Telecom sites run on 48 V DC power shelves, often unattended. The operator needs a plug-in monitoring module that measures bus voltage, battery current and temperature, commands the rectifiers, works the contactors and reports alarms. At the shelf, a technician must read it and work its menu (up, down, accept, back) without a laptop. He must tell running, minor alarm and major alarm apart at a glance, and use Ethernet, a serial line (both RJ45, IEC 60603-7) and a USB A stick together. A faulty module is swapped live, with one hand and no tool.

The shelf is given. Its bay is 104.5 mm wide, with rails reaching 3.5 mm in from each side, their tops 3.3 mm above the face's lower edge. The right rail has a slot 2 mm behind its front end, for holding the module. The backplane connector (IEC 61076-4-104, 5 x 24) mates 201 mm behind the shelf's front, beside an earthed 3.8 mm guide pin. It takes up to 90 N, over 4 mm.

The maker builds power electronics and has its own press and moulding shops. Presses go to 160 tonnes, there is no milling line, and assembly is by hand. This is a middle-priced product.

| Need | Target or limit |
|---|---|
| Yearly volume | 50,000 |
| Face | within 107 x 44.45 mm |
| Proud of the shelf, without plugs | 12 mm at most |
| Height from 30 mm behind the shelf's front | 23 mm at most |
| Mass | 1 kg at most |
| Hand force to plug or unplug | 50 N at most |
| Readout in view | 30 x 12 mm or more |
| Key force | 4 N at most, with a click |
| Heat | 10 W in 40 °C air, no fan |
| Front | IP20 |
| Plastics | UL 94 V-0 |

The designer's answer:

Positions are in mm from the middle of the face's lower front edge: x right, y back, z up. The face's back, at y 6, stops against the shelf's front.

## What the shelf and the hand demand

- **Connector.** 90 N is nearly twice what the hand may give, so something must multiply the hand's force over 4 mm, both ways.
- **Step.** Only the first 30 mm behind the shelf's front may be tall. Sockets and readout go there; the rest must lie under 23 mm.
- **Heat.** 10 W must leave through the case.

## Choices that shape the module

| Choice | Option | At the brief's limits | Verdict |
|---|---|---|---|
| Case | Two folded steel shells | Step is folded in; screens and spreads heat | Taken |
| | Aluminium extrusion | About 170 mm of its top must be milled away; no milling line | Out |
| | Moulded case | Poor heat conductor, and needs a metal coat to screen | Out |
| Plugging | Fixed pull grip | Hand takes all 90 N | Out |
| | Two M3 thumbscrews | 4 mm at 0.5 pitch is 8 turns each | Out |
| | Lever on the rail's lip | One hand, about half the force at worst, before friction | Taken |
| RJ45 | Side by side, about 32 wide | With USB (13.8) needs 46; 37 is free between display board and latch | Out |
| | Stacked, 16.4 wide | Fits, 25.4 high | Taken |
| Keys | Four loose caps | Four pieces to place and keep from rattling | Out |
| | One strip on spring arms | One piece | Taken |

## A tall front and a low tail

The stacked jack is 27 deep, so the cover steps down at y 31.5, leaving 3.5 behind the jack. Behind the step the case is 20.5 high. The main board's top is at z 5.9 and the backplane receptacle, with its coding ribs, reaches 19.1, under a roof at 19.5.

The tray's floor hangs 3 mm below the ledges that ride on the rails, which gives the board its depth. The tray also folds up into a front wall at y 6. This wall carries the display board, backs the key strip and light pipes, and gives the sockets' shield fingers an earthed edge to press on. A flat cable with a loop of slack joins the two boards.

## Getting 90 N from one finger

The handle turns on a 2.5 mm pin at y 5.2, z 9.2. Its tooth stands 3.1 mm below the rail's top, behind the 2 mm lip.

- **Plugging.** The lip's top is 5.9 below the pin and the middle of the grip 15.3 above it. Hand and lip both push the module in, so near home the hand gives 90 x 5.9 / (15.3 + 5.9) = 25 N. Early in the swing, 4 mm out at 30°, it is 90 x 9.8 / (9.0 + 9.8) = 47 N, before friction.
- **Unplugging.** A heel pushes on the lip's front edge and moves the module 4.7 mm by 60° of swing, where the bracket's edge stops the handle. A straight pull at the tip takes at worst 90 x 7.3 / (17.1 + 7.3) = 27 N, friction aside.
- **Pin.** It carries the whole 90 N between tray and bracket, 5.65 apart: 90 x 3.75 x 1.9 / 5.65 = 113 N mm, or 74 MPa. A 50 N pull at the tip of the fully open handle is worse: 50 x 28.1 / 10.85 = 130 N at the stop and about 175 N on the pin, or 144 MPa. The plastic face carries none of either load.

## Locked until asked

A slider's bolt stands in front of the handle's tip. Pushing it 3.5 mm left uncovers the tip with 0.9 to spare. An 8 mm nose in an 11.5 mm slot sets that stroke. I estimate its spring at 2.4 to 4.5 N.

A torsion spring then throws the handle out 18°, until the heel meets the lip. The back of its tip now stands 3.6 mm in front of the face, for a fingertip. Shut, the spring gives 190,000 x 0.4⁴ x 1.4 / (64 x 5.4 x 3.06) = 6.4 N mm, at about 1000 MPa. That is high, but normal for hard spring wire.

Closing, the handle cams the slider aside on a ramp. It can go 1.8° past shut, so that the bolt can snap back.

## Keys, readout and lamps

Each key hangs on two arms, 5 long and 1.1 thick. A finger takes up 0.1 mm, then closes a tactile switch in 0.25. The arms add about 1 N to the switch's 1.8. The readout shows through a 34 x 13.4 opening behind a clear pane. Three light pipes are to carry the alarm states; their LEDs aren't in the model yet.

## Pieces and how they are made

| Piece | Material | Process at 50,000 a year | What it asks |
|---|---|---|---|
| Tray, cover | Galvanised steel, 1.0 | Progressive die | Bend radius 0.8, reliefs, drawn collars for threads, burr inward and pressed flat wherever a hand can reach |
| Pivot bracket | Galvanised steel, 1.5 | Progressive die | One jog, flat weld pad, burr pressed flat |
| Front panel | PC-ABS V0 | Injection mould, two side cores | 2 mm walls, 1° draft |
| Key strip | PC-ABS V0 | Injection mould | Hollow keys |
| Lock slider | PBT V0 | Injection mould | Gate on an edge that runs on nothing |
| Light pipes (3) | Clear PC V0 | Injection mould, polished | Parting at the shoulder |
| Window, insulator | Clear PC V0; PC V0 film | Steel-rule die | Round corners; window sheet rated V-0 at its 1 mm |
| Handle | Zinc, painted | Hot-chamber die casting | Flat parting, cored holes |
| Pivot pin | Steel 23MnB4, plated | Cold heading | Countersunk head |
| Springs (2) | Stainless 301 | Coiled | |
| Boards (2) | FR4 | Etched, reflow and wave soldered | Leads cropped to 2.4 |

Bought: jack, USB socket, backplane receptacle, guide socket, LCD, switches, flat cable and its connectors, nine clinch standoffs with screws and washers, and eight countersunk M3 x 5 case screws.

## Building it by hand

1. Weld the bracket into the tray, press in the standoffs and stick down the insulator.
2. Fit handle and spring; slip the pin in from the right.
3. Screw the display board behind the front wall. Slide the main board forward through the wall, screw it down and latch the cable.
4. Glue the window into the panel from the front. Then turn the panel face down and fit key strip, light pipes, slider and its spring.
5. Hold the slider back and lower the case onto the panel until it snaps. The panel's side wall now keeps the pin from sliding out.
6. Lower the cover over the panel's hooks and drive eight screws.

## Check against the brief

| Target | Verdict |
|---|---|
| 50,000 a year | Every made piece has a volume process; the dies' force must be worked out against 160 tonnes |
| Face 107 x 44.45 | Met: 106.5 x 41.5 |
| 12 mm proud | Met with the handle shut: 6 + 3.5 = 9.5 |
| 23 mm high behind | Met: 20.5 |
| 1 kg | Met: about 0.6; steel 0.057 m² x 1 mm x 7850 = 0.45 |
| 50 N by hand | Unplugging 27, plugging 47, both without friction: plugging is likely to miss. The grip must sit higher, then be tested |
| Readout 30 x 12 | To be confirmed: the opening, 34 x 13.4, is large enough, but the bought LCD's image area is not yet known |
| Keys 4 N | To be tested; about 2.8 |
| 10 W at 40 °C | To be tested; 10 / (0.05 m² x 8) = 25 K rise in free air, more in a full shelf. Parts inside run hotter; their ratings must be checked |
| IP20 front | Met: every gap that leads inside is under 4 mm wide, also with the handle open and the slider pushed aside |
| V-0 plastics | The made pieces are all V-0 grades, the clear PC too; each rating must be confirmed at the thinnest wall, 0.25 in the insulator. An acetal slider would run well but burn, so it is PBT, and its run in the panel is to be tested. To be confirmed for the bought parts |
| Middle price | Not costed; to be summed before release |
| Both RJ45 and USB together | Met for sticks up to 20 wide: the USB's middle is 10.2 from the jack |
| Functions, live swap | Not shown: measuring, control and inrush circuits have yet to be designed |

Weak spots, all still open:

- The rear end is open around the connector and relies on the shelf. The operator must say if the shelf covers it; if not, it needs a plate.
- The display board's left standoff sits 4.7 from a relief, closer than the 6 mm I want for clinching. It must move up 1.3.
- The right snap arm, bent in during assembly, passes the jack's leads by less than half a millimetre. If the tolerances add up to more, the leads must be shorter.
- With only the die's roll on the outside, the sheet edges could cut whoever builds or swaps the module. So all three dies also press the burr flat wherever a hand can reach, which may cost a station in each.
- The insulator starts at y 18.5, behind the snap slots. The USB socket's leads and the jack's front rows have only 2.2 mm of air above bare steel. The film must reach forward around the slots, unless that gap suits the ports' isolation voltage.

design.py (build123d, millimetres) builds the pieces and their assembly, and ends with product, the parts list, where each made piece names the folder of its shop programs. Its other words: bodies: what moves as one, the first standing still; joins: how the copies of a body hold; joints: a tree, each at 0 in the pose drawn; after: joints that move first; holds_by: the pair that keeps a setting, or hand, or load; flexible: thin and springy; stops: copies that meet at the end of a range; followers: pushed along until they touch; springs: their two ends; order: each copy with the way it comes from, and how far; show: about six seconds of the product at work; stands: false if it is held, hung or bolted down; mounted: what a wall, door or bench holds; part_of: the larger machine; in_place: wound, tied or threaded where it sits; limbs: a latch, tab or flap that bends as part of its piece; yearly: how many are made in a year; spec: the ratings, loads, sizes and flows of such a product; tools: tool points with their payload. Part 1 of 2:

FILE: design.py
"""Plug-in monitoring module for a 48 V DC power shelf."""
from math import acos, atan2, degrees, hypot, radians, tan

from build123d import *

# Datum of case, panel and main board: the middle of the panel's lower front edge.

# Steel case
T, BEND_R, CORNER_R, RELIEF = 1.0, 0.8, 0.5, 0.6
BEND = BEND_R + T  # what a square bend takes from an outside size
CASE_W, CASE_BOTTOM, CASE_TOP, LOW_TOP = 104, 0.3, 40.5, 20.5
STEP_X, STEP_Y, COVER_END, WALL_END, FLOOR_END = 43.8, 31.5, 204, 197, 194
LEDGE_X, LEDGE_ANGLE, RAIL_Z, SHOULDER = 46.2, 60, 3.3, 38  # joggled edges that ride on the bay's rails
LAP_DROP, LAP_ANGLE, LAP_PLAY, SEAM = 2.7, 30, 0.1, 5.3  # the cover's flanges step inside the tray's walls
FLANGE_H = 14
WING_Y, WING_H = 19, 7.5  # short flanges of the tall part
NOTCH_Y = 13  # open corner of the cover, over the latch
BEAM_END = 20  # top flange of the tray's front wall
TAIL_ROOM = 18  # notch in the right ledge for the handle's tooth
TOP_SCREWS = [(-15, 13.5), (39.7, 13.5)]
SIDE_SCREW_Z, SIDE_SCREW_YS = 11, (39, 113, 187)
M3, CSK_D, CSK_HOLE, COLLAR_H, SCREW_L = 3, 5.5, 4.1, 1.1, 5
STANDOFF_D, STANDOFF_H, CLINCH_EDGE, WASHER_T = 4.2, 4, 6, 0.5  # clinch standoffs and their least distance from an edge
SIDE = CASE_W / 2
FLAT_X = LEDGE_X - (BEND_R + T / 2) * tan(radians(LEDGE_ANGLE / 2))
LAP_X = SIDE - T - LAP_PLAY
FLOOR = CASE_BOTTOM + T

# Front panel
PANEL_W, PANEL_H, PANEL_D, PANEL_R, WALL, RIB = 106.5, 41.5, 6, 1.8, 2, 1.2
DRAFT, PLAY, STACK = 1, 0.2, 0.3  # STACK: room where a moulded size meets a bent one
WINDOW_AT, WINDOW, WINDOW_R, WINDOW_T, WINDOW_LAP = (-22.3, 28.2), (36.6, 16), 1, 1, 1.3
KEY, KEY_R, KEY_PITCH, KEY_Z, KEY_PROUD = 7.6, 1.3, 9.6, 10.4, 1
KEYS = [(WINDOW_AT[0] + (i - 1.5) * KEY_PITCH, KEY_Z) for i in range(4)]
ARM_W, ARM_T, ARM_PITCH, SPINE_Z, SPINE_H, KEY_GAP = 1.2, 1.1, 3.2, 19.2, 1.5, 0.1  # each key hangs on two spring arms
PEG_D, PEGS = 1.5, [(WINDOW_AT[0] + side * 21.5, 17.3) for side in (-1, 1)]  # for the key strip
BOND = 0.1  # adhesive on the window's ledge
STRIP_Y = WALL + STACK
LAMP, LAMP_X, LAMP_Z, LAMP_PITCH = (3.2, 1.5), -47.1, 30.6, 5
LAMPS = [(LAMP_X, LAMP_Z - i * LAMP_PITCH) for i in range(3)]
PIPE_D = 2
LUG_W, HOOK_T = 7.2, 1.5
HOOK_XS, HOOK_Y, HOOK_L = (-36.3, 29.3), 8.3, 2.3
SNAP_XS, SNAP_Y, SNAP_L, SNAP_T, BARB = (-36.3, 36.6), 14, 3.6, 1.1, 0.7  # on top of the tray's floor

# Latch. It works on the lip of the bay's right rail, between the rail's front edge and a slot; the maker's own sizes.
LIP, EJECT = 2, 4.7  # the lip's width behind the panel, and how far the handle moves the module
HANDLE_X, HANDLE_T, HANDLE_PROUD, HANDLE_TOP = 49.6, 2.4, 3.5, 37.3
POP, SWING, OVERSWING = 18, 60, 1.8  # the heel meets the lip; right open; pressed home
GRIP_Z, GRIP_PITCH, SLOT_FOOT = 22, 2.5, 1.2
CATCH_T, SCOOP, TAIL_TOP = 1.6, [(2, 20.5), (0.4, 27.5)], 15  # the blade's back is hollow for a fingertip
PIVOT, PIN_D, PIN_HEAD, PIN_CHAMFER, EAR_R, BOSS_R, BOSS_L = (5.2, 9.2), 2.5, 4, 0.3, 3, 2.3, 1.7
TOE, STOP_RISE = (9.9, 11.8), 3.5  # the open handle's stop face, from the pivot
CHEEK_X, BRACKET_T, BRACKET_R, BRACKET_H, BRACKET_END, JOG_Y, JOG_ANGLE = 45.1, 1.5, 1.2, 11, 30, 15.4, 70
SLIDER_Z, SLIDER_H, SLIDER_L, SLIDER_PROUD, SLIDER_TRAVEL, RAMP = 36.3, 3.5, 8, 3, 3.5, 32
BOLT_L, BOLT_H, BOLT_T = 14, 5.8, 1.4  # the slider's plate behind the panel
COIL_D, COIL_L, COIL_FREE, WIRE = 3.4, 10, 14, 0.35  # slider spring
TORSION_WIRE, TORSION_R, TORSION_PITCH, TORSION_WIND = 0.4, 2.7, 0.41, 1100  # handle spring
TORSION_LEFT = 20  # its wind from free with the handle right out
LEG, HOOK_LEG, HOOK, HOOK_R = 8, 2.5, 2.2, 1  # its legs
LATCH_RIGHT = HANDLE_X + HANDLE_T / 2 + PLAY
LATCH_LEFT = HANDLE_X - HANDLE_T / 2 - PLAY
TOOTH_Y = PANEL_D + LIP + PLAY
PIN_L = SIDE - CHEEK_X
COIL_X, COIL_Y, COIL_Z = LATCH_RIGHT - BOLT_L - COIL_L, (WALL + PANEL_D) / 2, SLIDER_Z - 0.5
LEG_SEAT = (PANEL_D - PIVOT[0], TAIL_TOP + 1 - PIVOT[1])  # the front wall's edge over the handle's tail, from the pivot
LEG_LEAN = degrees(atan2(LEG_SEAT[1], LEG_SEAT[0]) - acos((TORSION_R + TORSION_WIRE / 2) / hypot(*LEG_SEAT)))
LEG_END = Vector(TORSION_R, LEG).rotate(Axis.Z, LEG_LEAN)
KNEE = Vector(TORSION_R, -HOOK_LEG - HOOK_R).rotate(Axis.Z, -TORSION_WIND)
HOOK_AT = KNEE.rotate(Axis.Z, LEG_LEAN)

# Boards and their sockets
PCB_T, PCB_HOLE, LEAD = 1.6, 3.2, 2.4  # all through-hole leads are cropped to this length, clear of the panel's snap arm
BOARD_Z = CASE_BOTTOM + STANDOFF_H
BOARD_TOP = BOARD_Z + PCB_T
BOARD_W, BOARD_END, BOARD_CHAMFER = 93, 195, 3
BOARD_FRONT, TONGUE_X, TONGUE_Y = 14, 9, 7.6
BOARD_SCREWS = [(-40, 24), (18, 24)] + [(x, y) for y in (100, FLOOR_END - CLINCH_EDGE) for x in (-40, 40)]
DISPLAY_XS, DISPLAY_ZS = (-50.4, 8), (4.8, 36.6)
DISPLAY_SCREWS = [(DISPLAY_XS[0] + CLINCH_EDGE, KEY_Z), (3.7, KEY_Z), (3.7, 31)]
DISPLAY_Y = PANEL_D + STANDOFF_H
FILM_T, FILM_W, FILM_Y, FILM_R = 0.25, 90.8, 18.5, 2
LCD = (39, 17.5, 6)
LCD_PINS = [(2 * i - 8, 5.5) for i in range(9)]
SWITCH, SWITCH_BODY, SWITCH_H, SWITCH_TRAVEL, PLUNGER_D, SWITCH_HOLE = 4.5, 2.6, 5, 0.25, 2.5, 3.5
KEY_SWING = degrees(atan2(KEY_GAP + SWITCH_TRAVEL, SPINE_Z - KEY_Z + PLUNGER_D / 4))  # the switch ends the stroke
RIBBON_X, RIBBON_Y, RIBBON_Z, RIBBON_W, RIBBON_T = -18, 52, 22, 17, 0.3  # 16 ways at 1.0
RIBBON_LIFT, RIBBON_IN, RIBBON_R, RIBBON_SLACK = 1.2, 3.5, 3.5, [(24, 9), (33, 18)]
FINGER_W, FINGER_L = 2.5, 5.5  # spring fingers of the sockets' shields, drawn as they press on the front wall
JACK_X, JACK, SHIELD_T, JACK_ROOM = 36.6, (16.4, 27, 25.4), 0.25, 0.4  # RJ45, IEC 60603-7
JACK_Z = BOARD_TOP + JACK[2] / 2
JACK_WEB, JACK_LAMP, JACK_LAMP_T, JACK_LAMP_AT = 4.8, (3.2, 1.8), 1, (5.8, 10.9)
JACK_PEGS = [(-5.7, 11), (5.7, 11)]
JACK_PINS = [(1.27 * (i - 3.5), y + 1.8 * (i % 2)) for y in (17, 22.5) for i in range(8)]
JACK_LAMP_PINS = [(2 * (i - 3.5), 14.6) for i in range(8)]
JACK_TABS = [(-7.7, 18.4), (7.7, 18.4)]
USB_X, USB_Z, USB_SHELL, USB_MOUTH, USB_Y, USB_ROOM = 18.2, 9.4, (13.1, 5.72), (13.8, 6.4), 0.5, 0.75  # USB type A
USB_PINS, USB_TABS = [(x, 13.04) for x in (-3.5, -1, 1, 3.5)], [(-6.57, 10.33), (6.57, 10.33)]
PLUG_X, PLUG_Y, PLUG, GRID, COLUMNS, ROWS = 5, 207, (48, 24, 11.2), 2, 24, 5  # IEC 61076-4-104, 2 mm
PLUG_PINS = [(GRID * (c - (COLUMNS - 1) / 2), -14.5 - GRID * r) for r in range(ROWS) for c in range(COLUMNS)]
GUIDE_X, GUIDE_Y, GUIDE, GUIDE_BORE, GUIDE_Z = -29, 200, (8, 16, 12), 4, 8.4
GUIDE_PEGS = [(0, -8.5), (0, -13.5)]

LOW = (Align.CENTER, Align.CENTER, Align.MIN)
BACKWARD = (Align.CENTER, Align.MIN, Align.MIN)
FORWARD = (Align.CENTER, Align.MAX, Align.MIN)


def front(y):
    """The plane at depth y, seen from the front."""
    return Plane.XZ.offset(-y)


def moved(points, x, y):
    return [(x + u, y + v) for u, v in points]


def both_sides(half):
    return [(-x, z) for x, z in reversed(half)] + half


def bent(middle, thickness=T, r=BEND_R):
    """The section of a sheet that is bent at the corners of its middle line."""
    points = [Vector(p) for p in middle]
    with BuildSketch() as section:
        for side in (Side.LEFT, Side.RIGHT):
            with BuildLine():
                Polyline(points)
                offset(amount=thickness / 2, side=side, kind=Kind.INTERSECTION)
            make_face()
        for a, b, c in zip(points, points[1:], points[2:]):
            inward = ((a - b).normalized() + (c - b).normalized()).normalized() * thickness / 2
            fillet(section.vertices().sort_by_distance(b + inward)[0], r)
            fillet(section.vertices().sort_by_distance(b - inward)[0], r + thickness)
    return section.sketch


def outline(corners, r=CORNER_R):
    """A punch's outline, with round corners."""
    with BuildSketch() as shape:
        Polygon(corners, align=None)
        if r:
            fillet(shape.vertices(), r)
    return shape.faces()[0] if shape.faces()[0].normal_at().Z > 0 else -shape.faces()[0]


def window(x0, x1, y0, y1, r=CORNER_R):
    return outline([(x0, y0), (x1, y0), (x1, y1), (x0, y1)], r)


def ledge(z, edge_z):
    """Middle line from a flat at height z over the joggled edge to the side wall."""
    return [(LEDGE_X, z), (LEDGE_X + abs(edge_z - z) / tan(radians(LEDGE_ANGLE)), edge_z), (SIDE - T / 2, edge_z)]


def lap(top, height):
    """Middle line of a cover flange that steps inside the tray's wall."""
    x, z, step = SIDE - T / 2, top - T / 2 - LAP_DROP, T + LAP_PLAY
    return [(x, z), (x - step, z - step / tan(radians(LAP_ANGLE))), (x - step, top - height)]


def side_screw_planes(x):
    return [Plane((s * x, y, SIDE_SCREW_Z), z_dir=(s, 0, 0)) for s in (-1, 1) for y in SIDE_SCREW_YS]


def make_tray():
    wall_foot, lip = RAIL_Z + BEND, PANEL_D + BEND
    inner, beam = SIDE - T - 2 * PLAY, CASE_TOP - T
    jack_left, jack_right = JACK_X - JACK[0] / 2 - JACK_ROOM, JACK_X + JACK[0] / 2 + JACK_ROOM
    lcd_left, lcd_right = WINDOW_AT[0] - LCD[0] / 2 - 0.4, WINDOW_AT[0] + LCD[0] / 2 + 0.4
    with BuildPart() as wall:  # front wall with its top flange
        with BuildSketch(Plane.YZ):
            add(bent([(lip + 1, FLOOR - T / 2), (PANEL_D + T / 2, FLOOR - T / 2), (PANEL_D + T / 2, beam - T / 2), (BEAM_END, beam - T / 2)]))
        extrude(amount=inner, both=True)
        with BuildSketch(front(lip + 1)):
            add(window(-SIDE, RELIEF - FLAT_X, -1, wall_foot + RELIEF))
            add(window(jack_left, jack_right, -1, JACK_Z + JACK[2] / 2 + JACK_ROOM))
            add(window(JACK_X, SIDE, -1, TAIL_TOP + 1))
            add(window(lcd_left, lcd_right, WINDOW_AT[1] - LCD[1] / 2 - 0.4, PANEL_H))
            with Locations((USB_X, USB_Z)):
                RectangleRounded(USB_SHELL[0] + 2 * USB_ROOM, USB_MOUTH[1] + 2 * USB_ROOM, CORNER_R)
            with Locations(KEYS):
                Circle(SWITCH_HOLE / 2)
            with Locations(LAMPS):
                Circle(PIPE_D / 2 + PLAY)
            with Locations(DISPLAY_SCREWS):
                Circle(STANDOFF_D / 2)
        extrude(amount=PANEL_D, mode=Mode.SUBTRACT)
        with BuildSketch(Plane.XY.offset(SHOULDER - T - PLAY)):
            add(window(FLAT_X, SIDE, 0, BEAM_END + 1))
            mirror(about=Plane.YZ)
            for x in HOOK_XS:
                add(window(x - LUG_W / 2 - 0.5, x + LUG_W / 2 + 0.5, 0, HOOK_Y + HOOK_L + 1))
        extrude(amount=5, mode=Mode.SUBTRACT)
    with BuildPart() as tray:
        with BuildSketch(front(PANEL_D)):
            add(bent(both_sides(ledge(FLOOR - T / 2, RAIL_Z + T / 2) + [(SIDE - T / 2, SHOULDER)])))
        extrude(amount=PANEL_D - WALL_END)
        with BuildSketch(Plane.YZ):  # side walls: tall in front, low behind
            add(outline([(PANEL_D, 0), (WALL_END, 0), (WALL_END, LOW_TOP - SEAM), (STEP_Y + BEND_R, LOW_TOP - SEAM), (STEP_Y + BEND_R, SHOULDER - SEAM),
                         (WING_Y - PLAY, SHOULDER - SEAM), (WING_Y - PLAY, SHOULDER), (PANEL_D, SHOULDER)]))
        extrude(amount=SIDE, both=True, mode=Mode.INTERSECT)
        with BuildSketch():
            add(window(-SIDE - 1, SIDE + 1, 0, lip + 1, 0))
            add(window(FLAT_X - RELIEF, SIDE + 1, 0, TAIL_ROOM))
            add(window(BEND + 1 - SIDE, SIDE - BEND - 1, FLOOR_END, COVER_END))
        extrude(amount=wall_foot + RELIEF, mode=Mode.SUBTRACT)
        add(wall.part)
        with BuildSketch(Plane.YZ.offset(SIDE - T)), Locations(PIVOT):  # the pivot's ear, inside the panel
            RectangleRounded(2 * EAR_R, 2 * EAR_R, CORNER_R)
        extrude(amount=T)
        with Locations(Plane.YZ.offset(SIDE)), Locations(PIVOT):
            CounterSinkHole((PIN_D + PLAY) / 2, PIN_HEAD / 2, T, 90)
        with BuildSketch():  # for the panel's snaps and the board's standoffs
            for x in SNAP_XS:
                add(window(x - LUG_W / 2 - PLAY, x + LUG_W / 2 + PLAY, SNAP_Y - PLAY, SNAP_Y + SNAP_L + STACK))
            add(window(SNAP_XS[0] - LUG_W / 2 - 0.5, SNAP_XS[0] + LUG_W / 2 + 0.5, 0, lip + 0.6))
            with Locations(BOARD_SCREWS):
                Circle(STANDOFF_D / 2)
        extrude(amount=BOARD_Z + 0.4, mode=Mode.SUBTRACT)
        with Locations(side_screw_planes(SIDE)):
            CounterSinkHole(CSK_HOLE / 2, CSK_D / 2, T, 90)
        with Locations(Plane.XY.offset(beam - T - COLLAR_H)), Locations(TOP_SCREWS):
            Cylinder((M3 + T) / 2, COLLAR_H, align=LOW)
            Cylinder(M3 / 2, COLLAR_H + T, align=LOW, mode=Mode.SUBTRACT)
    return tray.part


def make_cover():
    top, low, inner = CASE_TOP - T / 2, LOW_TOP - T / 2, SIDE - T - PLAY
    relief_x, flange_start, flange_end = SIDE - BEND - RELIEF, STEP_Y + BEND_R + RELIEF, WALL_END - 1
    with BuildPart() as tall:
        with BuildSketch(front(PANEL_D)):
            add(bent(both_sides(ledge(top, SHOULDER - T / 2) + lap(SHOULDER, WING_H))))
        extrude(amount=PANEL_D - STEP_Y + T + PLAY)
        with BuildSketch():
            add(window(relief_x, SIDE + 1, 0, WING_Y))
            add(window(0, STEP_X + T, STEP_Y - BEND - RELIEF, STEP_Y))
            mirror(about=Plane.YZ)
            add(window(-STEP_X, STEP_X, STEP_Y - BEND - RELIEF, STEP_Y, 0))
        extrude(amount=PANEL_H, mode=Mode.SUBTRACT)
        with BuildSketch(Plane.XY.offset(SHOULDER - T)):  # the shoulders reach the tray's walls
            add(window(relief_x - 1, inner, PANEL_D, WING_Y - 1.2))
            mirror(about=Plane.YZ)
        extrude(amount=T)
        with BuildSketch():
            add(window(FLAT_X - RELIEF, SIDE, 0, NOTCH_Y))
            for x in HOOK_XS:
                add(window(x - LUG_W / 2 - PLAY, x + LUG_W / 2 + PLAY, HOOK_Y - PLAY, HOOK_Y + HOOK_L + STACK))
        extrude(amount=PANEL_H, mode=Mode.SUBTRACT)
        with Locations(Plane.XY.offset(CASE_TOP)), Locations(TOP_SCREWS):
            CounterSinkHole(CSK_HOLE / 2, CSK_D / 2, T, 90)
    with BuildPart() as step:
        with BuildSketch(Plane.YZ):
            add(bent([(STEP_Y - BEND - RELIEF, top), (STEP_Y - T / 2, top), (STEP_Y - T / 2, low), (flange_start, low)]))
        extrude(amount=inner, both=True)
        with BuildSketch(front(flange_start)):
            add(window(STEP_X, SIDE, SHOULDER, PANEL_H))
            add(window(relief_x, SIDE, 0, LOW_TOP + BEND_R + RELIEF))
            mirror(about=Plane.YZ)
        extrude(amount=10, mode=Mode.SUBTRACT)
    with BuildPart() as cover:
        with BuildSketch(front(flange_start)):  # low part
            add(bent(both_sides([(SIDE - T / 2, low)] + lap(LOW_TOP, FLANGE_H))))
        extrude(amount=flange_start - flange_end)
        with BuildSketch(Plane.XY.offset(LOW_TOP - T)):  # roof over the backplane connector
            add(outline(both_sides([(relief_x, flange_end - 2), (relief_x, flange_end + 1.5), (SIDE, flange_end + 1.5), (SIDE, COVER_END)])))
        extrude(amount=T)
        add([step.part, tall.part])
        with Locations(side_screw_planes(LAP_X - T - COLLAR_H)):
            Cylinder((M3 + T) / 2, COLLAR_H, align=LOW)
            Cylinder(M3 / 2, COLLAR_H + T, align=LOW, mode=Mode.SUBTRACT)
    return cover.part


def lug(profile):
    """A tongue on the back of the panel, from its side view."""
    with BuildPart() as tongue:
        with BuildSketch(Plane.YZ):
            add(outline(profile, 0))
        extrude(amount=LUG_W / 2, both=True)
        draft(tongue.faces().filter_by(Axis.X), front(WALL), -DRAFT)
    return tongue.part

def make_panel():
    roof, shelf = CASE_TOP - T, COIL_Z - COIL_D / 2 - PLAY
    with BuildPart() as panel:
        with BuildSketch(front(PANEL_D)), Locations((0, PANEL_H / 2)):
            RectangleRounded(PANEL_W, PANEL_H, PANEL_R)
        extrude(amount=PANEL_D, taper=DRAFT)
        fillet(panel.faces().sort_by(Axis.Y)[0].edges(), 0.6)
        with BuildSketch(front(PANEL_D)), Locations((0, PANEL_H / 2)):
            RectangleRounded(PANEL_W - 2 * WALL, PANEL_H - 2 * WALL, 0.5)
        extrude(amount=PANEL_D - WALL, taper=DRAFT, mode=Mode.SUBTRACT)
        fillet(panel.faces().filter_by(Axis.Y).sort_by(Axis.Y)[1].edges(), 0.3)
        with BuildSketch(front(WALL)):  # the slider spring's pocket
            add(window(COIL_X - RIB, COIL_X, shelf - RIB, PANEL_H - 1, 0))
            add(window(COIL_X - RIB, COIL_X + COIL_L - SLIDER_TRAVEL - PLAY, shelf - RIB, shelf, 0))
        extrude(amount=WALL - PANEL_D, taper=DRAFT / 2)
        with BuildSketch(front(WALL)), Locations(PEGS):
            Circle(PEG_D / 2)
        extrude(amount=-2.5)
        with BuildSketch(front(WALL)):  # room for the tray's ear; the wall beside it keeps the pivot pin in
            add(window(LATCH_RIGHT - 1, SIDE + PLAY, PIVOT[1] - EAR_R - STACK, PIVOT[1] + EAR_R + STACK, 0.3))
        extrude(amount=WALL - PANEL_D, taper=-DRAFT / 2, mode=Mode.SUBTRACT)
        with Locations([(x, 0) for x in HOOK_XS]):  # rigid hooks: the cover's slots drop over them and wedge the panel tight
            add(lug([(WALL, roof - HOOK_T - 0.1), (HOOK_Y + HOOK_L, roof - HOOK_T), (HOOK_Y + HOOK_L, CASE_TOP), (HOOK_Y, CASE_TOP), (HOOK_Y - PLAY, roof), (WALL, roof)]))
        with Locations([(x, 0) for x in SNAP_XS]):  # snap arms, whose barbs wedge likewise
            add(lug([(WALL, FLOOR), (SNAP_Y - PLAY, FLOOR + 0.1), (SNAP_Y, FLOOR - BARB), (SNAP_Y + 1, FLOOR - BARB), (SNAP_Y + SNAP_L, FLOOR + STACK),
                     (SNAP_Y + SNAP_L, FLOOR + STACK + 0.5), (SNAP_Y, FLOOR + SNAP_T), (WALL, FLOOR + SNAP_T + 0.2)]))
        with BuildSketch(front(0)), Locations(WINDOW_AT):
            RectangleRounded(WINDOW[0] + PLAY, WINDOW[1] + PLAY, WINDOW_R)
        extrude(amount=-WINDOW_T - BOND, taper=DRAFT, mode=Mode.SUBTRACT)
        with BuildSketch(front(WALL)):
            with Locations(WINDOW_AT):
                RectangleRounded(WINDOW[0] - 2 * WINDOW_LAP, WINDOW[1] - 2 * WINDOW_LAP, 0.5)
            with Locations(KEYS):
                RectangleRounded(KEY + 2 * STACK, KEY + 2 * STACK, KEY_R + STACK)
            with Locations(LAMPS):
                SlotOverall(LAMP[0] + PLAY, LAMP[1] + PLAY)
            with Locations((USB_X, USB_Z)):
                RectangleRounded(USB_MOUTH[0] + 2 * STACK, USB_MOUTH[1] + 5 * PLAY, 0.5)
            with Locations((JACK_X, JACK_Z)):
                RectangleRounded(JACK[0] + 2 * STACK, JACK[2] + 5 * PLAY, 0.3)
            add(window(LATCH_RIGHT - SLIDER_L - SLIDER_TRAVEL, LATCH_RIGHT, SLIDER_Z - SLIDER_H / 2 - PLAY, SLIDER_Z + SLIDER_H / 2 + PLAY, 0))
            add(window(LATCH_LEFT, LATCH_RIGHT, SLOT_FOOT, SLIDER_Z, 0))
        extrude(amount=WALL, taper=DRAFT, mode=Mode.SUBTRACT)
        with Locations((HANDLE_X, WALL, 0)):  # the handle's heel swings through the lower wall
            Box(LATCH_RIGHT - LATCH_LEFT, PANEL_D, WALL + 1, align=BACKWARD, mode=Mode.SUBTRACT)
    return panel.part

def make_window():
    with BuildPart() as pane:
        with BuildSketch():
            RectangleRounded(*WINDOW, WINDOW_R)
        extrude(amount=WINDOW_T)
    return pane.part


def make_key_strip():
    """Four keys on spring arms. The spine's feet stand between the panel and the steel wall."""
    floor, foot_z = RIB - KEY_PROUD, PEGS[0][1]
    gaps = [(x + KEY_PITCH / 2, foot_z) for x, _ in KEYS[:-1]]
    with BuildPart() as strip:
        with BuildSketch(front(STRIP_Y)), Locations(KEYS):
            RectangleRounded(KEY, KEY, KEY_R)
        extrude(amount=STRIP_Y + KEY_PROUD, taper=DRAFT)
        fillet(strip.edges().group_by(Axis.Y)[0], 0.4)
        with BuildSketch(front(STRIP_Y)):  # arms, spine, feet and stems
            with Locations(KEYS):
                RectangleRounded(KEY, KEY, KEY_R)
                with GridLocations(ARM_PITCH, 0, 2, 1):
                    Rectangle(ARM_W, SPINE_Z - KEY_Z, align=(Align.CENTER, Align.MIN))
            with Locations(gaps + PEGS):
                Rectangle(SPINE_H, SPINE_Z - foot_z, align=(Align.CENTER, Align.MIN))
            add(window(PEGS[0][0] - SPINE_H / 2, PEGS[1][0] + SPINE_H / 2, SPINE_Z, SPINE_Z + SPINE_H, 0))
        extrude(amount=-ARM_T)
        with BuildSketch(front(STRIP_Y)) as feet:
            with Locations(gaps):
                Rectangle(SPINE_H, 2 * SPINE_H)
            with Locations(PEGS):
                Circle(PEG_D / 2 + RIB)
        extrude(amount=STRIP_Y - WALL)
        extrude(feet.sketch, amount=STRIP_Y - PANEL_D + 0.1, taper=DRAFT)
        with BuildSketch(front(WALL)), Locations(PEGS):
            Circle((PEG_D - 0.05) / 2)
        extrude(amount=-PANEL_D, mode=Mode.SUBTRACT)
        with BuildSketch(front(STRIP_Y + ARM_T)), Locations(KEYS):
            RectangleRounded(KEY - 2 * RIB, KEY - 2 * RIB, 0.5)
        extrude(amount=STRIP_Y + ARM_T - floor, taper=DRAFT, mode=Mode.SUBTRACT)
        with BuildSketch(front(floor)), Locations(KEYS):
            Circle(0.9)
        extrude(amount=floor - DISPLAY_Y + SWITCH_H + KEY_GAP, taper=DRAFT)
        fillet(strip.edges().filter_by_position(Axis.Y, floor - 0.01, floor + 0.01), 0.3)
    return strip.part


def make_light_pipe():
    """Its body is trapped between the panel and the steel wall."""
    body = PANEL_D - WALL - STACK
    with BuildPart() as pipe:
        with BuildSketch():
            SlotOverall(*LAMP)
        extrude(amount=WALL - PLAY, taper=DRAFT)
        with BuildSketch():
            SlotOverall(LAMP[0] + 1.2, LAMP[1] + 1.4)
        extrude(amount=-body, taper=DRAFT)
        with BuildSketch(Plane.XY.offset(-body)):
            Circle(PIPE_D / 2)
        extrude(amount=-2.7, taper=DRAFT)
        chamfer(pipe.edges().sort_by(Axis.Z)[0], STACK)
    return pipe.part


def make_slider():
    """The origin is its right end, on the back of the panel's face; +z is toward the finger."""
    crest, depth, ramp = WALL + SLIDER_PROUD, PANEL_D - WALL - STACK, HANDLE_T + 3 * PLAY
    with BuildPart() as slider:
        with BuildSketch(Plane.XZ):  # the closing handle cams it aside on the right ramp
            add(outline([(0, -0.1), (0, crest - ramp / tan(radians(RAMP))), (-ramp, crest), (2.7 - SLIDER_L, crest), (-SLIDER_L, WALL), (-SLIDER_L, -0.1)], 0))
        extrude(amount=SLIDER_H / 2, both=True)
        draft(slider.faces().filter_by(Axis.X) + slider.faces().filter_by(Axis.Y), Plane.XY, DRAFT)
        with BuildSketch(Plane.XY.offset(-0.1)):  # bolt plate and runners
            add(window(-BOLT_L, 0, -BOLT_H / 2, BOLT_H / 2, 0.3))
        extrude(amount=-BOLT_T, taper=DRAFT)
        with BuildSketch(Plane.XY.offset(-0.1 - BOLT_T)):
            add(window(0.05 - BOLT_L, -HANDLE_T - 4 * PLAY, 0.05 - BOLT_H / 2, BOLT_H / 2 - 0.05, 0.3))
        extrude(amount=0.1 + BOLT_T - depth, taper=DRAFT)
        with BuildSketch(Plane.XY.offset(-depth)):
            add(window(RIB - BOLT_L, -HANDLE_T - 4 * PLAY - RIB, RIB - BOLT_H / 2, BOLT_H / 2 - RIB))
        extrude(amount=depth - 0.1 - BOLT_T, taper=DRAFT, mode=Mode.SUBTRACT)
    return slider.part


def swung(y, z, angle):
    """The point of the shut handle that comes to (y, z) when it stands open at this angle."""
    point = Vector(PIVOT) + (Vector(y, z) - Vector(PIVOT)).rotate(Axis.Z, -angle)
    return point.X, point.Y


def make_handle():
    """The origin is the pivot, in the left face; x runs to the rear, y up."""
    y, z = PIVOT
    tip, neck, throat = WALL + 0.1 + BOLT_T, SLIDER_Z - BOLT_H / 2 - 0.4, RAIL_Z + STACK
    back = tip + CATCH_T
    root, toe = (swung(y + reach, z + STOP_RISE, SWING) for reach in TOE)
    heel = [(0, throat + 1), swung(PANEL_D + EJECT + PLAY, RAIL_Z - 0.7, SWING), swung(PANEL_D, RAIL_Z - 1.2, POP), swung(PANEL_D, throat, POP)]
    tooth = [(TOOTH_Y, throat), (TOOTH_Y, PLAY), (toe[0] - 1, PLAY), toe, root]
    tail = [(root[0] - 2, z), (back, TAIL_TOP)]
    catch = [*SCOOP, (back, neck - 1), (back, HANDLE_TOP), (tip, HANDLE_TOP), (tip, neck)]
    grip = [(0.3, neck), (-HANDLE_PROUD, neck - 4.5), (-HANDLE_PROUD, GRIP_Z - 2), (0, GRIP_Z - 7.5)]
    with BuildPart() as handle:
        with BuildSketch(Plane.XY.offset(HANDLE_T)):
            add(outline(moved(heel + tooth + tail + catch + grip, -y, -z)))
        extrude(amount=-HANDLE_T)
        draft(handle.faces().filter_by(Axis.Z, reverse=True), Plane.XY.offset(HANDLE_T), -1.5)
        fillet(handle.faces().sort_by(Axis.Z)[0].edges(), 0.35)
        with Locations([(-y - HANDLE_PROUD - 0.3, GRIP_Z - z + i * GRIP_PITCH) for i in range(3)]):
            Cone(0.8, 0.7, HANDLE_T, align=LOW, mode=Mode.SUBTRACT)
        with Locations((0, 0, -BOSS_L)):  # carries the spring
            Cone(BOSS_R - 0.05, BOSS_R, BOSS_L, align=LOW)
            Cone(PIN_D / 2 + 0.15, PIN_D / 2 + 0.05, BOSS_L + HANDLE_T, align=LOW, mode=Mode.SUBTRACT)
        with Locations(HOOK_AT):  # for the spring's hook
            Cone(0.7, 0.6, HANDLE_T, align=LOW, mode=Mode.SUBTRACT)
    return handle.part


def make_bracket():
    """Inner cheek of the pivot, in the handle's axes; its lower edge stops the open handle."""
    jog, end, rise = JOG_Y - PIVOT[0], BRACKET_END - PIVOT[0], PIN_L - T - BRACKET_T
    low, high, top = BRACKET_T / 2, BRACKET_T / 2 + rise, STOP_RISE + BRACKET_H
    with BuildPart() as bracket:
        with BuildSketch(Plane.XZ):
            add(bent([(-EAR_R - 1, low), (jog, low), (jog + rise / tan(radians(JOG_ANGLE)), high), (end + 1, high)], BRACKET_T, BRACKET_R))
        extrude(amount=top, both=True)
        with BuildSketch():
            add(outline([(-EAR_R, -EAR_R), (EAR_R, -EAR_R), (jog - 2.5, STOP_RISE), (end, STOP_RISE), (end, top), (jog - 3, top), (1, EAR_R), (-EAR_R, EAR_R)], 1))
            Circle((PIN_D + PLAY) / 2, mode=Mode.SUBTRACT)
        extrude(amount=PIN_L, mode=Mode.INTERSECT)
    return bracket.part


def make_handle_spring():
    """Torsion spring about z: one leg on the tray's front wall, one hooked into the handle."""
    rise = TORSION_PITCH * TORSION_WIND / 360
    knee = KNEE + (0, 0, rise)
    with BuildPart() as spring:
        with BuildLine():
            coil = Helix(TORSION_PITCH, rise, TORSION_R, lefthand=True)
            leg = Line((TORSION_R, LEG), coil @ 0)
            FilletPolyline(coil @ 1, knee, knee + (0, 0, HOOK), radius=HOOK_R)
        with BuildSketch(Plane(leg @ 0, z_dir=leg % 0)):
            Circle(TORSION_WIRE / 2)
        sweep()
    return spring.part


def make_slider_spring():
    with BuildPart() as spring:
        Cylinder(COIL_D / 2, COIL_L, align=LOW)
        Hole(COIL_D / 2 - WIRE)
    return spring.part


def make_insulator():
    with BuildPart() as film:
        with BuildSketch():
            add(window(-FILM_W / 2, FILM_W / 2, FILM_Y, FLOOR_END + 2, FILM_R))
            with Locations(BOARD_SCREWS):
                Circle(STANDOFF_D / 2 + PLAY, mode=Mode.SUBTRACT)
        extrude(amount=FILM_T)
    return film.part


# Holes for the sockets' legs: (diameter, places).
MAIN_HOLES = [(PCB_HOLE, BOARD_SCREWS), (3.2, moved(JACK_PEGS, JACK_X, 0)), (0.9, moved(JACK_PINS + JACK_LAMP_PINS, JACK_X, 0)),
              (1.6, moved(JACK_TABS, JACK_X, 0)), (0.95, moved(USB_PINS, USB_X, USB_Y)), (2.3, moved(USB_TABS, USB_X, USB_Y)),
              (0.7, moved(PLUG_PINS, PLUG_X, PLUG_Y)), (2, moved(GUIDE_PEGS, GUIDE_X, GUIDE_Y))]
MAIN_EDGE = [(-BOARD_W / 2, BOARD_FRONT), (TONGUE_X, BOARD_FRONT), (TONGUE_X, TONGUE_Y), (BOARD_W / 2, TONGUE_Y),
             (BOARD_W / 2, BOARD_END - BOARD_CHAMFER), (BOARD_W / 2 - BOARD_CHAMFER, BOARD_END),
             (BOARD_CHAMFER - BOARD_W / 2, BOARD_END), (-BOARD_W / 2, BOARD_END - BOARD_CHAMFER)]


def board(edge, holes):
    with BuildPart() as plate:
        with BuildSketch():
            add(edge)
            for d, places in holes:
                with Locations(places):
                    Circle(d / 2, mode=Mode.SUBTRACT)
        extrude(amount=PCB_T)
    return plate.part


def make_main_board():
    return board(outline(MAIN_EDGE, 1), MAIN_HOLES)


def make_display_board():
    return board(window(*DISPLAY_XS, *DISPLAY_ZS, 1), [(PCB_HOLE, DISPLAY_SCREWS), (0.8, moved(LCD_PINS, *WINDOW_AT))])


# Bought parts. Those on a board stand on z = 0.
def legs(*groups):
    """Solder legs for holes of the given sizes."""
    with BuildPart() as pins:
        for hole, places in groups:
            with Locations(Plane.XY.offset(-LEAD)), Locations(places):
                Cylinder(hole / 2 - 0.1, LEAD, align=LOW)
    return pins.part


def fingers(half_width, reach, y, z):
    """A pair of a shield's spring fingers, which bear on the steel wall at depth y."""
    with BuildPart() as pair:
        with BuildSketch(Plane.XY.offset(z)):
            with Locations(Location((half_width + reach / 2, y), -90)):
                Trapezoid(FINGER_L, reach, degrees(atan2(reach, (FINGER_L - T) / 2)))
            mirror(about=Plane.YZ)
        extrude(amount=FINGER_W / 2, both=True)
    return pair.part


def jack_block():
    """Two RJ45 ports to IEC 60603-7, latches outward."""
    middle = Plane.XZ.shift_origin((0, 0, JACK[2] / 2))
    with BuildPart() as jack:
        Box(*JACK, align=BACKWARD)
        for width, height, start, end in [(11.9, 6.8, 0, 8.6), (6.3, 8.4, 0, 10.9), (4.06, 9.8, 0, 2.4), (6.3, 9.8, 2.4, 10.9)]:
            with BuildSketch(middle.offset(-start)):
                add(window(-width / 2, width / 2, JACK_WEB / 2, JACK_WEB / 2 + height, 0))
                mirror(about=Plane.XZ)
            extrude(amount=start - end, mode=Mode.SUBTRACT)
        with BuildSketch(middle), GridLocations(2 * JACK_LAMP_AT[0], 2 * JACK_LAMP_AT[1], 2, 2):
            RectangleRounded(*JACK_LAMP, 0.4)
        extrude(amount=-JACK_LAMP_T, mode=Mode.SUBTRACT)
        with BuildSketch(middle), GridLocations(0, JACK_WEB + 6.8, 1, 2), GridLocations(11.9, 2.4, 2, 2):  # nicks beside the screen's contacts
            Rectangle(0.7, 0.6)
        extrude(amount=-SHIELD_T, mode=Mode.SUBTRACT)
    return jack.part


def make_jack():
    with BuildPart() as housing:
        with Locations((0, SHIELD_T, 0)):
            Box(JACK[0] - 2 * SHIELD_T, JACK[1] - 2 * SHIELD_T, JACK[2] - SHIELD_T, align=BACKWARD)
        add(jack_block(), mode=Mode.INTERSECT)
        add(legs((3.2, JACK_PEGS), (0.9, JACK_PINS + JACK_LAMP_PINS)))
    return housing.part


def make_jack_shield():
    with BuildPart() as shield:
        add([jack_block(), legs((1.6, JACK_TABS)), fingers(JACK[0] / 2, JACK_ROOM, PANEL_D + T / 2, JACK[2] - 4)])
        add(make_jack(), mode=Mode.SUBTRACT)
    return shield.part


def make_jack_lens():
    with BuildPart() as lens:
        with BuildSketch(Plane.XZ):
            RectangleRounded(*JACK_LAMP, 0.4)
        extrude(amount=-JACK_LAMP_T)
    return lens.part


def make_usb():
    """USB type A receptacle: 12.5 x 5.12 inside, tongue 11.1 x 1.84."""
    mouth, depth = Plane.XZ.shift_origin((0, 0, USB_Z - BOARD_TOP)), 8.9
    with BuildPart() as usb:
        with BuildSketch(mouth):
            RectangleRounded(*USB_SHELL, 0.6)
        extrude(amount=-depth)
        with BuildSketch(mouth):
            RectangleRounded(*USB_MOUTH, 0.9)
        extrude(amount=-0.3)
        with Locations((0, depth, 0)):
            Box(14.5, 5.2, USB_Z - BOARD_TOP + USB_SHELL[1] / 2, align=BACKWARD)
        with BuildSketch(mouth):
            RectangleRounded(12.5, 5.12, 0.3)
        extrude(amount=-depth, mode=Mode.SUBTRACT)
        with BuildSketch(mouth.offset(-0.5)), Locations((0, 1)):
            Rectangle(11.1, 1.84)
        extrude(amount=0.5 - depth)
        add([legs((0.95, USB_PINS), (2.3, USB_TABS)), fingers(USB_SHELL[0] / 2, USB_ROOM, PANEL_D + T / 2 - USB_Y, USB_Z - BOARD_TOP)])
    return usb.part


def make_backplane_connector():
    """IEC 61076-4-104 right-angle receptacle, with its two coding ribs."""
    face = Plane((0, 0, PLUG[2] / 2), (1, 0, 0), (0, 1, 0))
    with BuildPart() as plug:
        Box(*PLUG, align=FORWARD)
        with BuildSketch(face):
            Rectangle(2.5, PLUG[2] + 4)
        extrude(amount=-9)
        with BuildSketch(face), GridLocations(GRID, GRID, COLUMNS, ROWS):
            Rectangle(1, 1)
        extrude(amount=-6, mode=Mode.SUBTRACT)
        with BuildSketch(Plane.XY.offset(PLUG[2])), Locations([(x, -3) for x, _ in PLUG_PINS[:COLUMNS] if abs(x) > GRID]):
            Rectangle(0.9, 2)
        extrude(amount=-0.6, mode=Mode.SUBTRACT)
        with BuildSketch(Plane.XY.offset(PLUG[2])), Locations([(i * 4 * GRID, 0) for i in (-2, -1, 1, 2)]):  # a mark at every fourth column
            Rectangle(0.5, 2)
        extrude(amount=-0.6, mode=Mode.SUBTRACT)
        add(legs((0.7, PLUG_PINS)))
    return plug.part


def make_guide_socket():
    with BuildPart() as guide:
        Box(*GUIDE, align=FORWARD)
        with Locations(Plane((0, 0, GUIDE_Z), z_dir=(0, 1, 0))):
            CounterSinkHole(GUIDE_BORE / 2, GUIDE_BORE / 2 + 0.9, GUIDE[1] - 2, 90)
        add(legs((2, GUIDE_PEGS)))
    return guide.part


def make_lcd():
    with BuildPart() as lcd:
        Box(*LCD, align=LOW)
        add(legs((0.8, LCD_PINS)))
    return lcd.part


def make_switch():
    with BuildPart() as body:
        Box(SWITCH, SWITCH, SWITCH_BODY, align=LOW)
        with Locations((0, 0, 1)):
            Cylinder(PLUNGER_D / 2 + 0.05, SWITCH_BODY, align=LOW, mode=Mode.SUBTRACT)
    return body.part


def make_plunger():
    with BuildPart() as plunger, Locations((0, 0, 1 + SWITCH_TRAVEL)):
        Cylinder(PLUNGER_D / 2, SWITCH_H - 1 - SWITCH_TRAVEL, align=LOW)
    return plunger.part


def make_ribbon_socket():
    """The origin is under its mouth, which faces -y."""
    with BuildPart() as socket:
        Box(RIBBON_W + 6, 6.5, 2.6, align=BACKWARD)
        with Locations((0, RIBBON_IN / 2, RIBBON_LIFT)):
            Box(RIBBON_W, RIBBON_IN, RIBBON_T - 0.04, mode=Mode.SUBTRACT)
    return socket.part

def make_ribbon():
    """It rises in a loop of slack, and runs straight into each socket for the length of its stiffener."""
    y, z = DISPLAY_Y + PCB_T + RIBBON_LIFT, BOARD_TOP + RIBBON_LIFT
    with BuildPart() as ribbon:
        with BuildSketch(Plane.YZ):
            add(bent([(y, RIBBON_Z + RIBBON_IN), (y, RIBBON_SLACK[0][1]), *RIBBON_SLACK, (RIBBON_Y - 8, z), (RIBBON_Y + RIBBON_IN, z)], RIBBON_T, RIBBON_R))
        extrude(amount=RIBBON_W / 2, both=True)
    return ribbon.part


def make_case_screw():
    """Countersunk, with the undercut head that thin sheet takes."""
    head = (CSK_D - CSK_HOLE) / 2
    with BuildPart() as screw:
        with BuildSketch(Plane.XZ):
            Polygon((0, 0), (0, -SCREW_L), (M3 / 2 - 0.3, -SCREW_L), (M3 / 2, 0.3 - SCREW_L), (M3 / 2, -head), (CSK_HOLE / 2, -head), (CSK_D / 2, 0), align=None)
        revolve()
        with BuildSketch():
            Rectangle(2.9, 0.7)
            Rectangle(0.7, 2.9)
        extrude(amount=-1.2, taper=10, mode=Mode.SUBTRACT)
    return screw.part


def make_board_screw():
    with BuildPart() as screw:  # ISO 7045
        Cylinder(2.8, 2.4, align=LOW)
        fillet(screw.faces().sort_by(Axis.Z)[-1].edges(), 1.3)
        with BuildSketch():
            Circle(M3 / 2)
        extrude(amount=-SCREW_L)
        with BuildSketch(Plane.XY.offset(2.4)):
            Rectangle(2.9, 0.7)
            Rectangle(0.7, 2.9)
        extrude(amount=-1.4, mode=Mode.SUBTRACT)
    return screw.part


def tube(outer, bore, height):
    with BuildPart() as ring:
        Cylinder(outer / 2, height, align=LOW)
        Hole(bore / 2)
    return ring.part


def pin_profile():
    """Half the pivot pin, (r, z) from its tip to its countersunk head."""
    r, head = PIN_D / 2, PIN_HEAD / 2
    return [(0, 0), (r - PIN_CHAMFER, 0), (r, PIN_CHAMFER), (r, PIN_L - head + r), (head - 0.1, PIN_L - 0.1), (head - 0.1, PIN_L), (0, PIN_L)]


def make_pin():
    """Slips in from outside; the panel's wall covers its head."""
    with BuildPart() as pin:
        with BuildSketch(Plane.XZ):
            Polygon(pin_profile(), align=None)
        revolve()
    return pin.part


def facing(x, z, y):
    """A place at depth y, with the piece's +z toward the viewer."""
    return Location((x, y, z), (90, 0, 0))


def backing(x, z, y):
    """A place at depth y, with the piece's +z toward the rear."""
    return Location((x, y, z), (90, 180, 0))


def across(x, y, z):
    """A place with the piece's +z toward the right."""
    return Plane.YZ.shift_origin((0, y, z)).offset(x).location


def copies(name, first, last):
    return [f"{name}-{i}" for i in range(first, last + 1)]


DISPLAY_BACK = DISPLAY_Y + PCB_T
TORSION_X = CHEEK_X + BRACKET_T + TORSION_WIRE / 2 + 0.05
LENSES = [[Pos(JACK_X + side * JACK_LAMP_AT[0], 0, JACK_Z + up * JACK_LAMP_AT[1]) for up in (1, -1)] for side in (-1, 1)]

if __name__ == "__main__":
    pipe, lens, switch, plunger = make_light_pipe(), make_jack_lens(), make_switch(), make_plunger()
    case_screw, board_screw, socket = make_case_screw(), make_board_screw(), make_ribbon_socket()
    standoff, washer = tube(STANDOFF_D, M3, STANDOFF_H), tube(7, 3.2, WASHER_T)
    assembly = Compound(children=[
        Location() * make_tray(),  # Tray-1
        Location() * make_cover(),  # Cover-1
        Location() * make_panel(),  # Front panel-1
        facing(*WINDOW_AT, WINDOW_T) * make_window(),  # Window-1
        Location() * make_key_strip(),  # Key strip-1
        *[facing(*at, WALL) * pipe for at in LAMPS],  # Light pipe
        facing(LATCH_RIGHT, SLIDER_Z, WALL) * make_slider(),  # Lock slider-1
        across(COIL_X, COIL_Y, COIL_Z) * make_slider_spring(),  # Slider spring-1
        across(HANDLE_X - HANDLE_T / 2, *PIVOT) * make_handle(),  # Handle-1
        across(TORSION_X, *PIVOT) * Rot(0, 0, LEG_LEAN) * make_handle_spring(),  # Handle spring-1
        across(CHEEK_X, *PIVOT) * make_bracket(),  # Pivot bracket-1
        across(CHEEK_X, *PIVOT) * make_pin(),  # Pivot pin-1
        Pos(0, 0, FLOOR) * make_insulator(),  # Insulator-1
        Pos(0, 0, BOARD_Z) * make_main_board(),  # Main board-1
        Pos(JACK_X, 0, BOARD_TOP) * make_jack(),  # RJ45 jack-1
        Pos(JACK_X, 0, BOARD_TOP) * make_jack_shield(),  # Jack shield-1
        *[at * lens for at in LENSES[0]],  # Yellow lens
        *[at * lens for at in LENSES[1]],  # Green lens
        Pos(USB_X, USB_Y, BOARD_TOP) * make_usb(),  # USB socket-1
        Pos(PLUG_X, PLUG_Y, BOARD_TOP) * make_backplane_connector(),  # Backplane connector-1
        Pos(GUIDE_X, GUIDE_Y, BOARD_TOP) * make_guide_socket(),  # Guide socket-1
        facing(0, 0, DISPLAY_BACK) * make_display_board(),  # Display board-1
        facing(*WINDOW_AT, DISPLAY_Y) * make_lcd(),  # LCD-1
        *[facing(*at, DISPLAY_Y) * switch for at in KEYS],  # Key switch
        *[facing(*at, DISPLAY_Y) * plunger for at in KEYS],  # Switch plunger
        Pos(RIBBON_X, RIBBON_Y, BOARD_TOP) * socket,  # Ribbon socket-1
        backing(RIBBON_X, RIBBON_Z, DISPLAY_BACK) * socket,  # Ribbon socket-2
        Pos(RIBBON_X, 0, 0) * make_ribbon(),  # Ribbon cable-1
        *[Pos(*at, CASE_BOTTOM) * standoff for at in BOARD_SCREWS],  # Standoff
        *[backing(*at, PANEL_D) * standoff for at in DISPLAY_SCREWS],  # Standoff
        *[Pos(*at, BOARD_TOP) * washer for at in BOARD_SCREWS],  # Washer
        *[backing(*at, DISPLAY_BACK) * washer for at in DISPLAY_SCREWS],  # Washer
        *[Pos(*at, BOARD_TOP + WASHER_T) * board_screw for at in BOARD_SCREWS],  # Board screw
        *[backing(*at, DISPLAY_BACK + WASHER_T) * board_screw for at in DISPLAY_SCREWS],  # Board screw
        *[Pos(*at, CASE_TOP) * case_screw for at in TOP_SCREWS],  # Case screw
        *[at.location * case_screw for at in side_screw_planes(SIDE)],  # Case screw
    ])

UP, DOWN, FORE, AFT, LEFT, RIGHT = [0, 0, 1], [0, 0, -1], [0, -1, 0], [0, 1, 0], [-1, 0, 0], [1, 0, 0]
STEEL = {"material": "galvanised steel DX51D", "finish": "#98a09c zinc steel"}
SPRING = {"material": "stainless spring steel 301", "finish": "stainless steel"}
RJ45 = "stacked shielded RJ45 jack 2 x 1 with link lights, EMI tabs"
TACT = "tactile switch 4.5 x 4.5 x 5, 1.8 N, 12 V 50 mA"

product = {
    "name": "48 V DC power system monitoring module",
    "yearly": 50000,
    "pieces": {
        "Tray": {"folder": "tray", **STEEL, "threads": [
            {"male": False, "d": M3, "pitch": 0.5, "from": [*at, CASE_TOP - T], "to": [*at, CASE_TOP - 2 * T - COLLAR_H]} for at in TOP_SCREWS]},
        "Cover": {"folder": "cover", **STEEL, "threads": [
            {"male": False, "d": M3, "pitch": 0.5, "from": list(at.origin), "to": list(at.offset(-T - COLLAR_H).origin)} for at in side_screw_planes(LAP_X)]},
        "Front panel": {"folder": "front_panel", "material": "PC-ABS V0", "finish": "#232124 plastic"},
        "Window": {"folder": "window", "material": "PC V0", "finish": "clear"},
        "Key strip": {"folder": "key_strip", "material": "PC-ABS V0", "finish": "#c4c2be plastic"},
        "Light pipe": {"folder": "light_pipe", "material": "PC V0", "finish": "clear"},
        "Lock slider": {"folder": "lock_slider", "material": "PBT V0", "finish": "#e6e2d8 plastic"},
        "Slider spring": {"folder": "slider_spring", **SPRING},
        "Handle": {"folder": "handle", "material": "zinc", "finish": "black paint"},
        "Handle spring": {"folder": "handle_spring", **SPRING},
        "Pivot bracket": {"folder": "pivot_bracket", **STEEL},
        "Pivot pin": {"folder": "pivot_pin", "material": "bolt steel 23MnB4", "finish": "zinc steel"},
        "Insulator": {"folder": "insulator", "material": "PC V0", "finish": "white plastic"},
        "Main board": {"folder": "main_board", "material": "FR4", "finish": "green"},
        "Display board": {"folder": "display_board", "material": "FR4", "finish": "green"},
        "RJ45 jack": {"bought": RJ45, "finish": "black plastic", "grams": 9},
        "Jack shield": {"bought": RJ45, "material": "brass C260", "finish": "nickel"},
        "Yellow lens": {"bought": RJ45, "finish": "#c9a81e plastic", "grams": 0.01},
        "Green lens": {"bought": RJ45, "finish": "#2f8a50 plastic", "grams": 0.01},
        "USB socket": {"bought": "USB 2.0 type A receptacle, right angle, with panel fingers, 5 V 0.5 A", "finish": "nickel", "inside": "black plastic", "grams": 2},
        "Backplane connector": {"bought": "2 mm backplane receptacle IEC 61076-4-104, 5 x 24, 1 A a pin", "finish": "#c9c6b8 plastic", "grams": 17},
        "Guide socket": {"bought": "backplane guide socket for a 3.8 pin, earthing", "material": "zinc", "finish": "nickel", "grams": 8},
        "LCD": {"bought": "graphic LCD module 128 x 48, SPI, backlit, 3.3 V 0.1 W", "finish": "#7d968c plastic", "grams": 7},
        "Key switch": {"bought": TACT, "finish": "black plastic", "grams": 0.2},
        "Switch plunger": {"bought": TACT, "finish": "black plastic", "grams": 0.03},
        "Ribbon socket": {"bought": "latching FFC connector, 16 ways at 1.0", "finish": "#e0d8c0 plastic", "grams": 0.6},
        "Ribbon cable": {"bought": "flat flexible cable, 16 ways at 1.0", "finish": "white plastic", "flexible": True, "grams": 0.3},
        "Standoff": {"bought": "STANDOFF M3x4"},
        "Washer": {"bought": "ISO7089 M3"},
        "Board screw": {"bought": "ISO7045 M3x5"},
        "Case screw": {"bought": "countersunk screw M3x5, cross recess, undercut head", "material": "cold-heading steel C10C", "finish": "zinc steel",
                       "threads": [{"male": True, "d": M3, "pitch": 0.5, "from": [0, 0, -T], "to": [0, 0, -SCREW_L]}]},
    },
    "bodies": {"case": ["Tray-1"], "slider": ["Lock slider-1"], "handle": ["Handle-1"], **{f"plunger {i}": [f"Switch plunger-{i}"] for i in range(1, 5)}},
    "joins": [
        ["Front panel-1", "Tray-1", "snap"], ["Key strip-1", "Front panel-1", "press"],
        ["Window-1", "Front panel-1", "glue"], ["Insulator-1", "Tray-1", "glue"],  # black adhesive, dispensed on the ledge; self-adhesive film
        ["Pivot bracket-1", "Tray-1", "weld"],  # spot weld, located by a pin through both holes
        *[[copy, "Tray-1", "press"] for copy in copies("Standoff", 1, 9)],  # self-clinching
        *[[copy, "Main board-1", "solder"] for copy in ("RJ45 jack-1", "USB socket-1", "Backplane connector-1", "Guide socket-1", "Ribbon socket-1")],
        *[[copy, "Display board-1", "solder"] for copy in ("LCD-1", "Ribbon socket-2", *copies("Key switch", 1, 4))],
        *[[copy, "Ribbon cable-1", "press"] for copy in copies("Ribbon socket", 1, 2)],  # the latches press it onto the contacts
    ],
    "joints": [
        {"name": "lock", "type": "slide", "on": "case", "moves": "slider", "at": [LATCH_RIGHT, WALL, SLIDER_Z], "axis": LEFT, "range": [0, SLIDER_TRAVEL]},
        {"name": "handle", "type": "hinge", "on": "case", "moves": "handle", "at": [HANDLE_X, *PIVOT], "axis": RIGHT, "range": [-OVERSWING, SWING],
         "after": {"lock": SLIDER_TRAVEL}, "holds_by": ["Lock slider-1", "Handle-1"]},  # only to open: closing, it cams the slider aside
        *[{"name": f"switch {i}", "type": "slide", "on": "case", "moves": f"plunger {i}", "at": [x, DISPLAY_Y, z], "axis": AFT, "range": [0, SWITCH_TRAVEL]}
          for i, (x, z) in enumerate(KEYS, 1)],
    ],
    "limbs": [{"name": f"key {i}", "of": "Key strip-1", "box": [[x - KEY / 2 - 0.1, -2, z - KEY], [x + KEY / 2 + 0.1, PANEL_D, SPINE_Z]],
               "at": [x, STRIP_Y + ARM_T / 2, SPINE_Z], "axis": RIGHT, "range": [0, KEY_SWING]} for i, (x, z) in enumerate(KEYS, 1)],
    "followers": [{"joint": f"switch {i}", "between": [f"Switch plunger-{i}", f"key {i}"], "toward": -1} for i in range(1, 5)],  # the switch's own dome
    "stops": [
        {"joint": "lock", "at": 0, "between": ["Lock slider-1", "Front panel-1"]},
        {"joint": "lock", "at": SLIDER_TRAVEL, "between": ["Lock slider-1", "Front panel-1"]},
        {"joint": "handle", "at": -OVERSWING, "between": ["Handle-1", "Tray-1"]},
        {"joint": "handle", "at": SWING, "between": ["Handle-1", "Pivot bracket-1"]},
        *[{"joint": f"switch {i}", "at": SWITCH_TRAVEL, "between": [f"Switch plunger-{i}", f"Key switch-{i}"]} for i in range(1, 5)],
    ],
    "springs": [
        {"copy": "Slider spring-1", "from": ["case", [COIL_X, COIL_Y, COIL_Z]], "to": ["slider", [COIL_X + COIL_L, COIL_Y, COIL_Z]]},
        {"copy": "Handle spring-1", "from": ["case", [TORSION_X, PIVOT[0] + LEG_END.X, PIVOT[1] + LEG_END.Y]],
         "to": ["handle", [HANDLE_X + 0.5, PIVOT[0] + HOOK_AT.X, PIVOT[1] + HOOK_AT.Y]]},
    ],
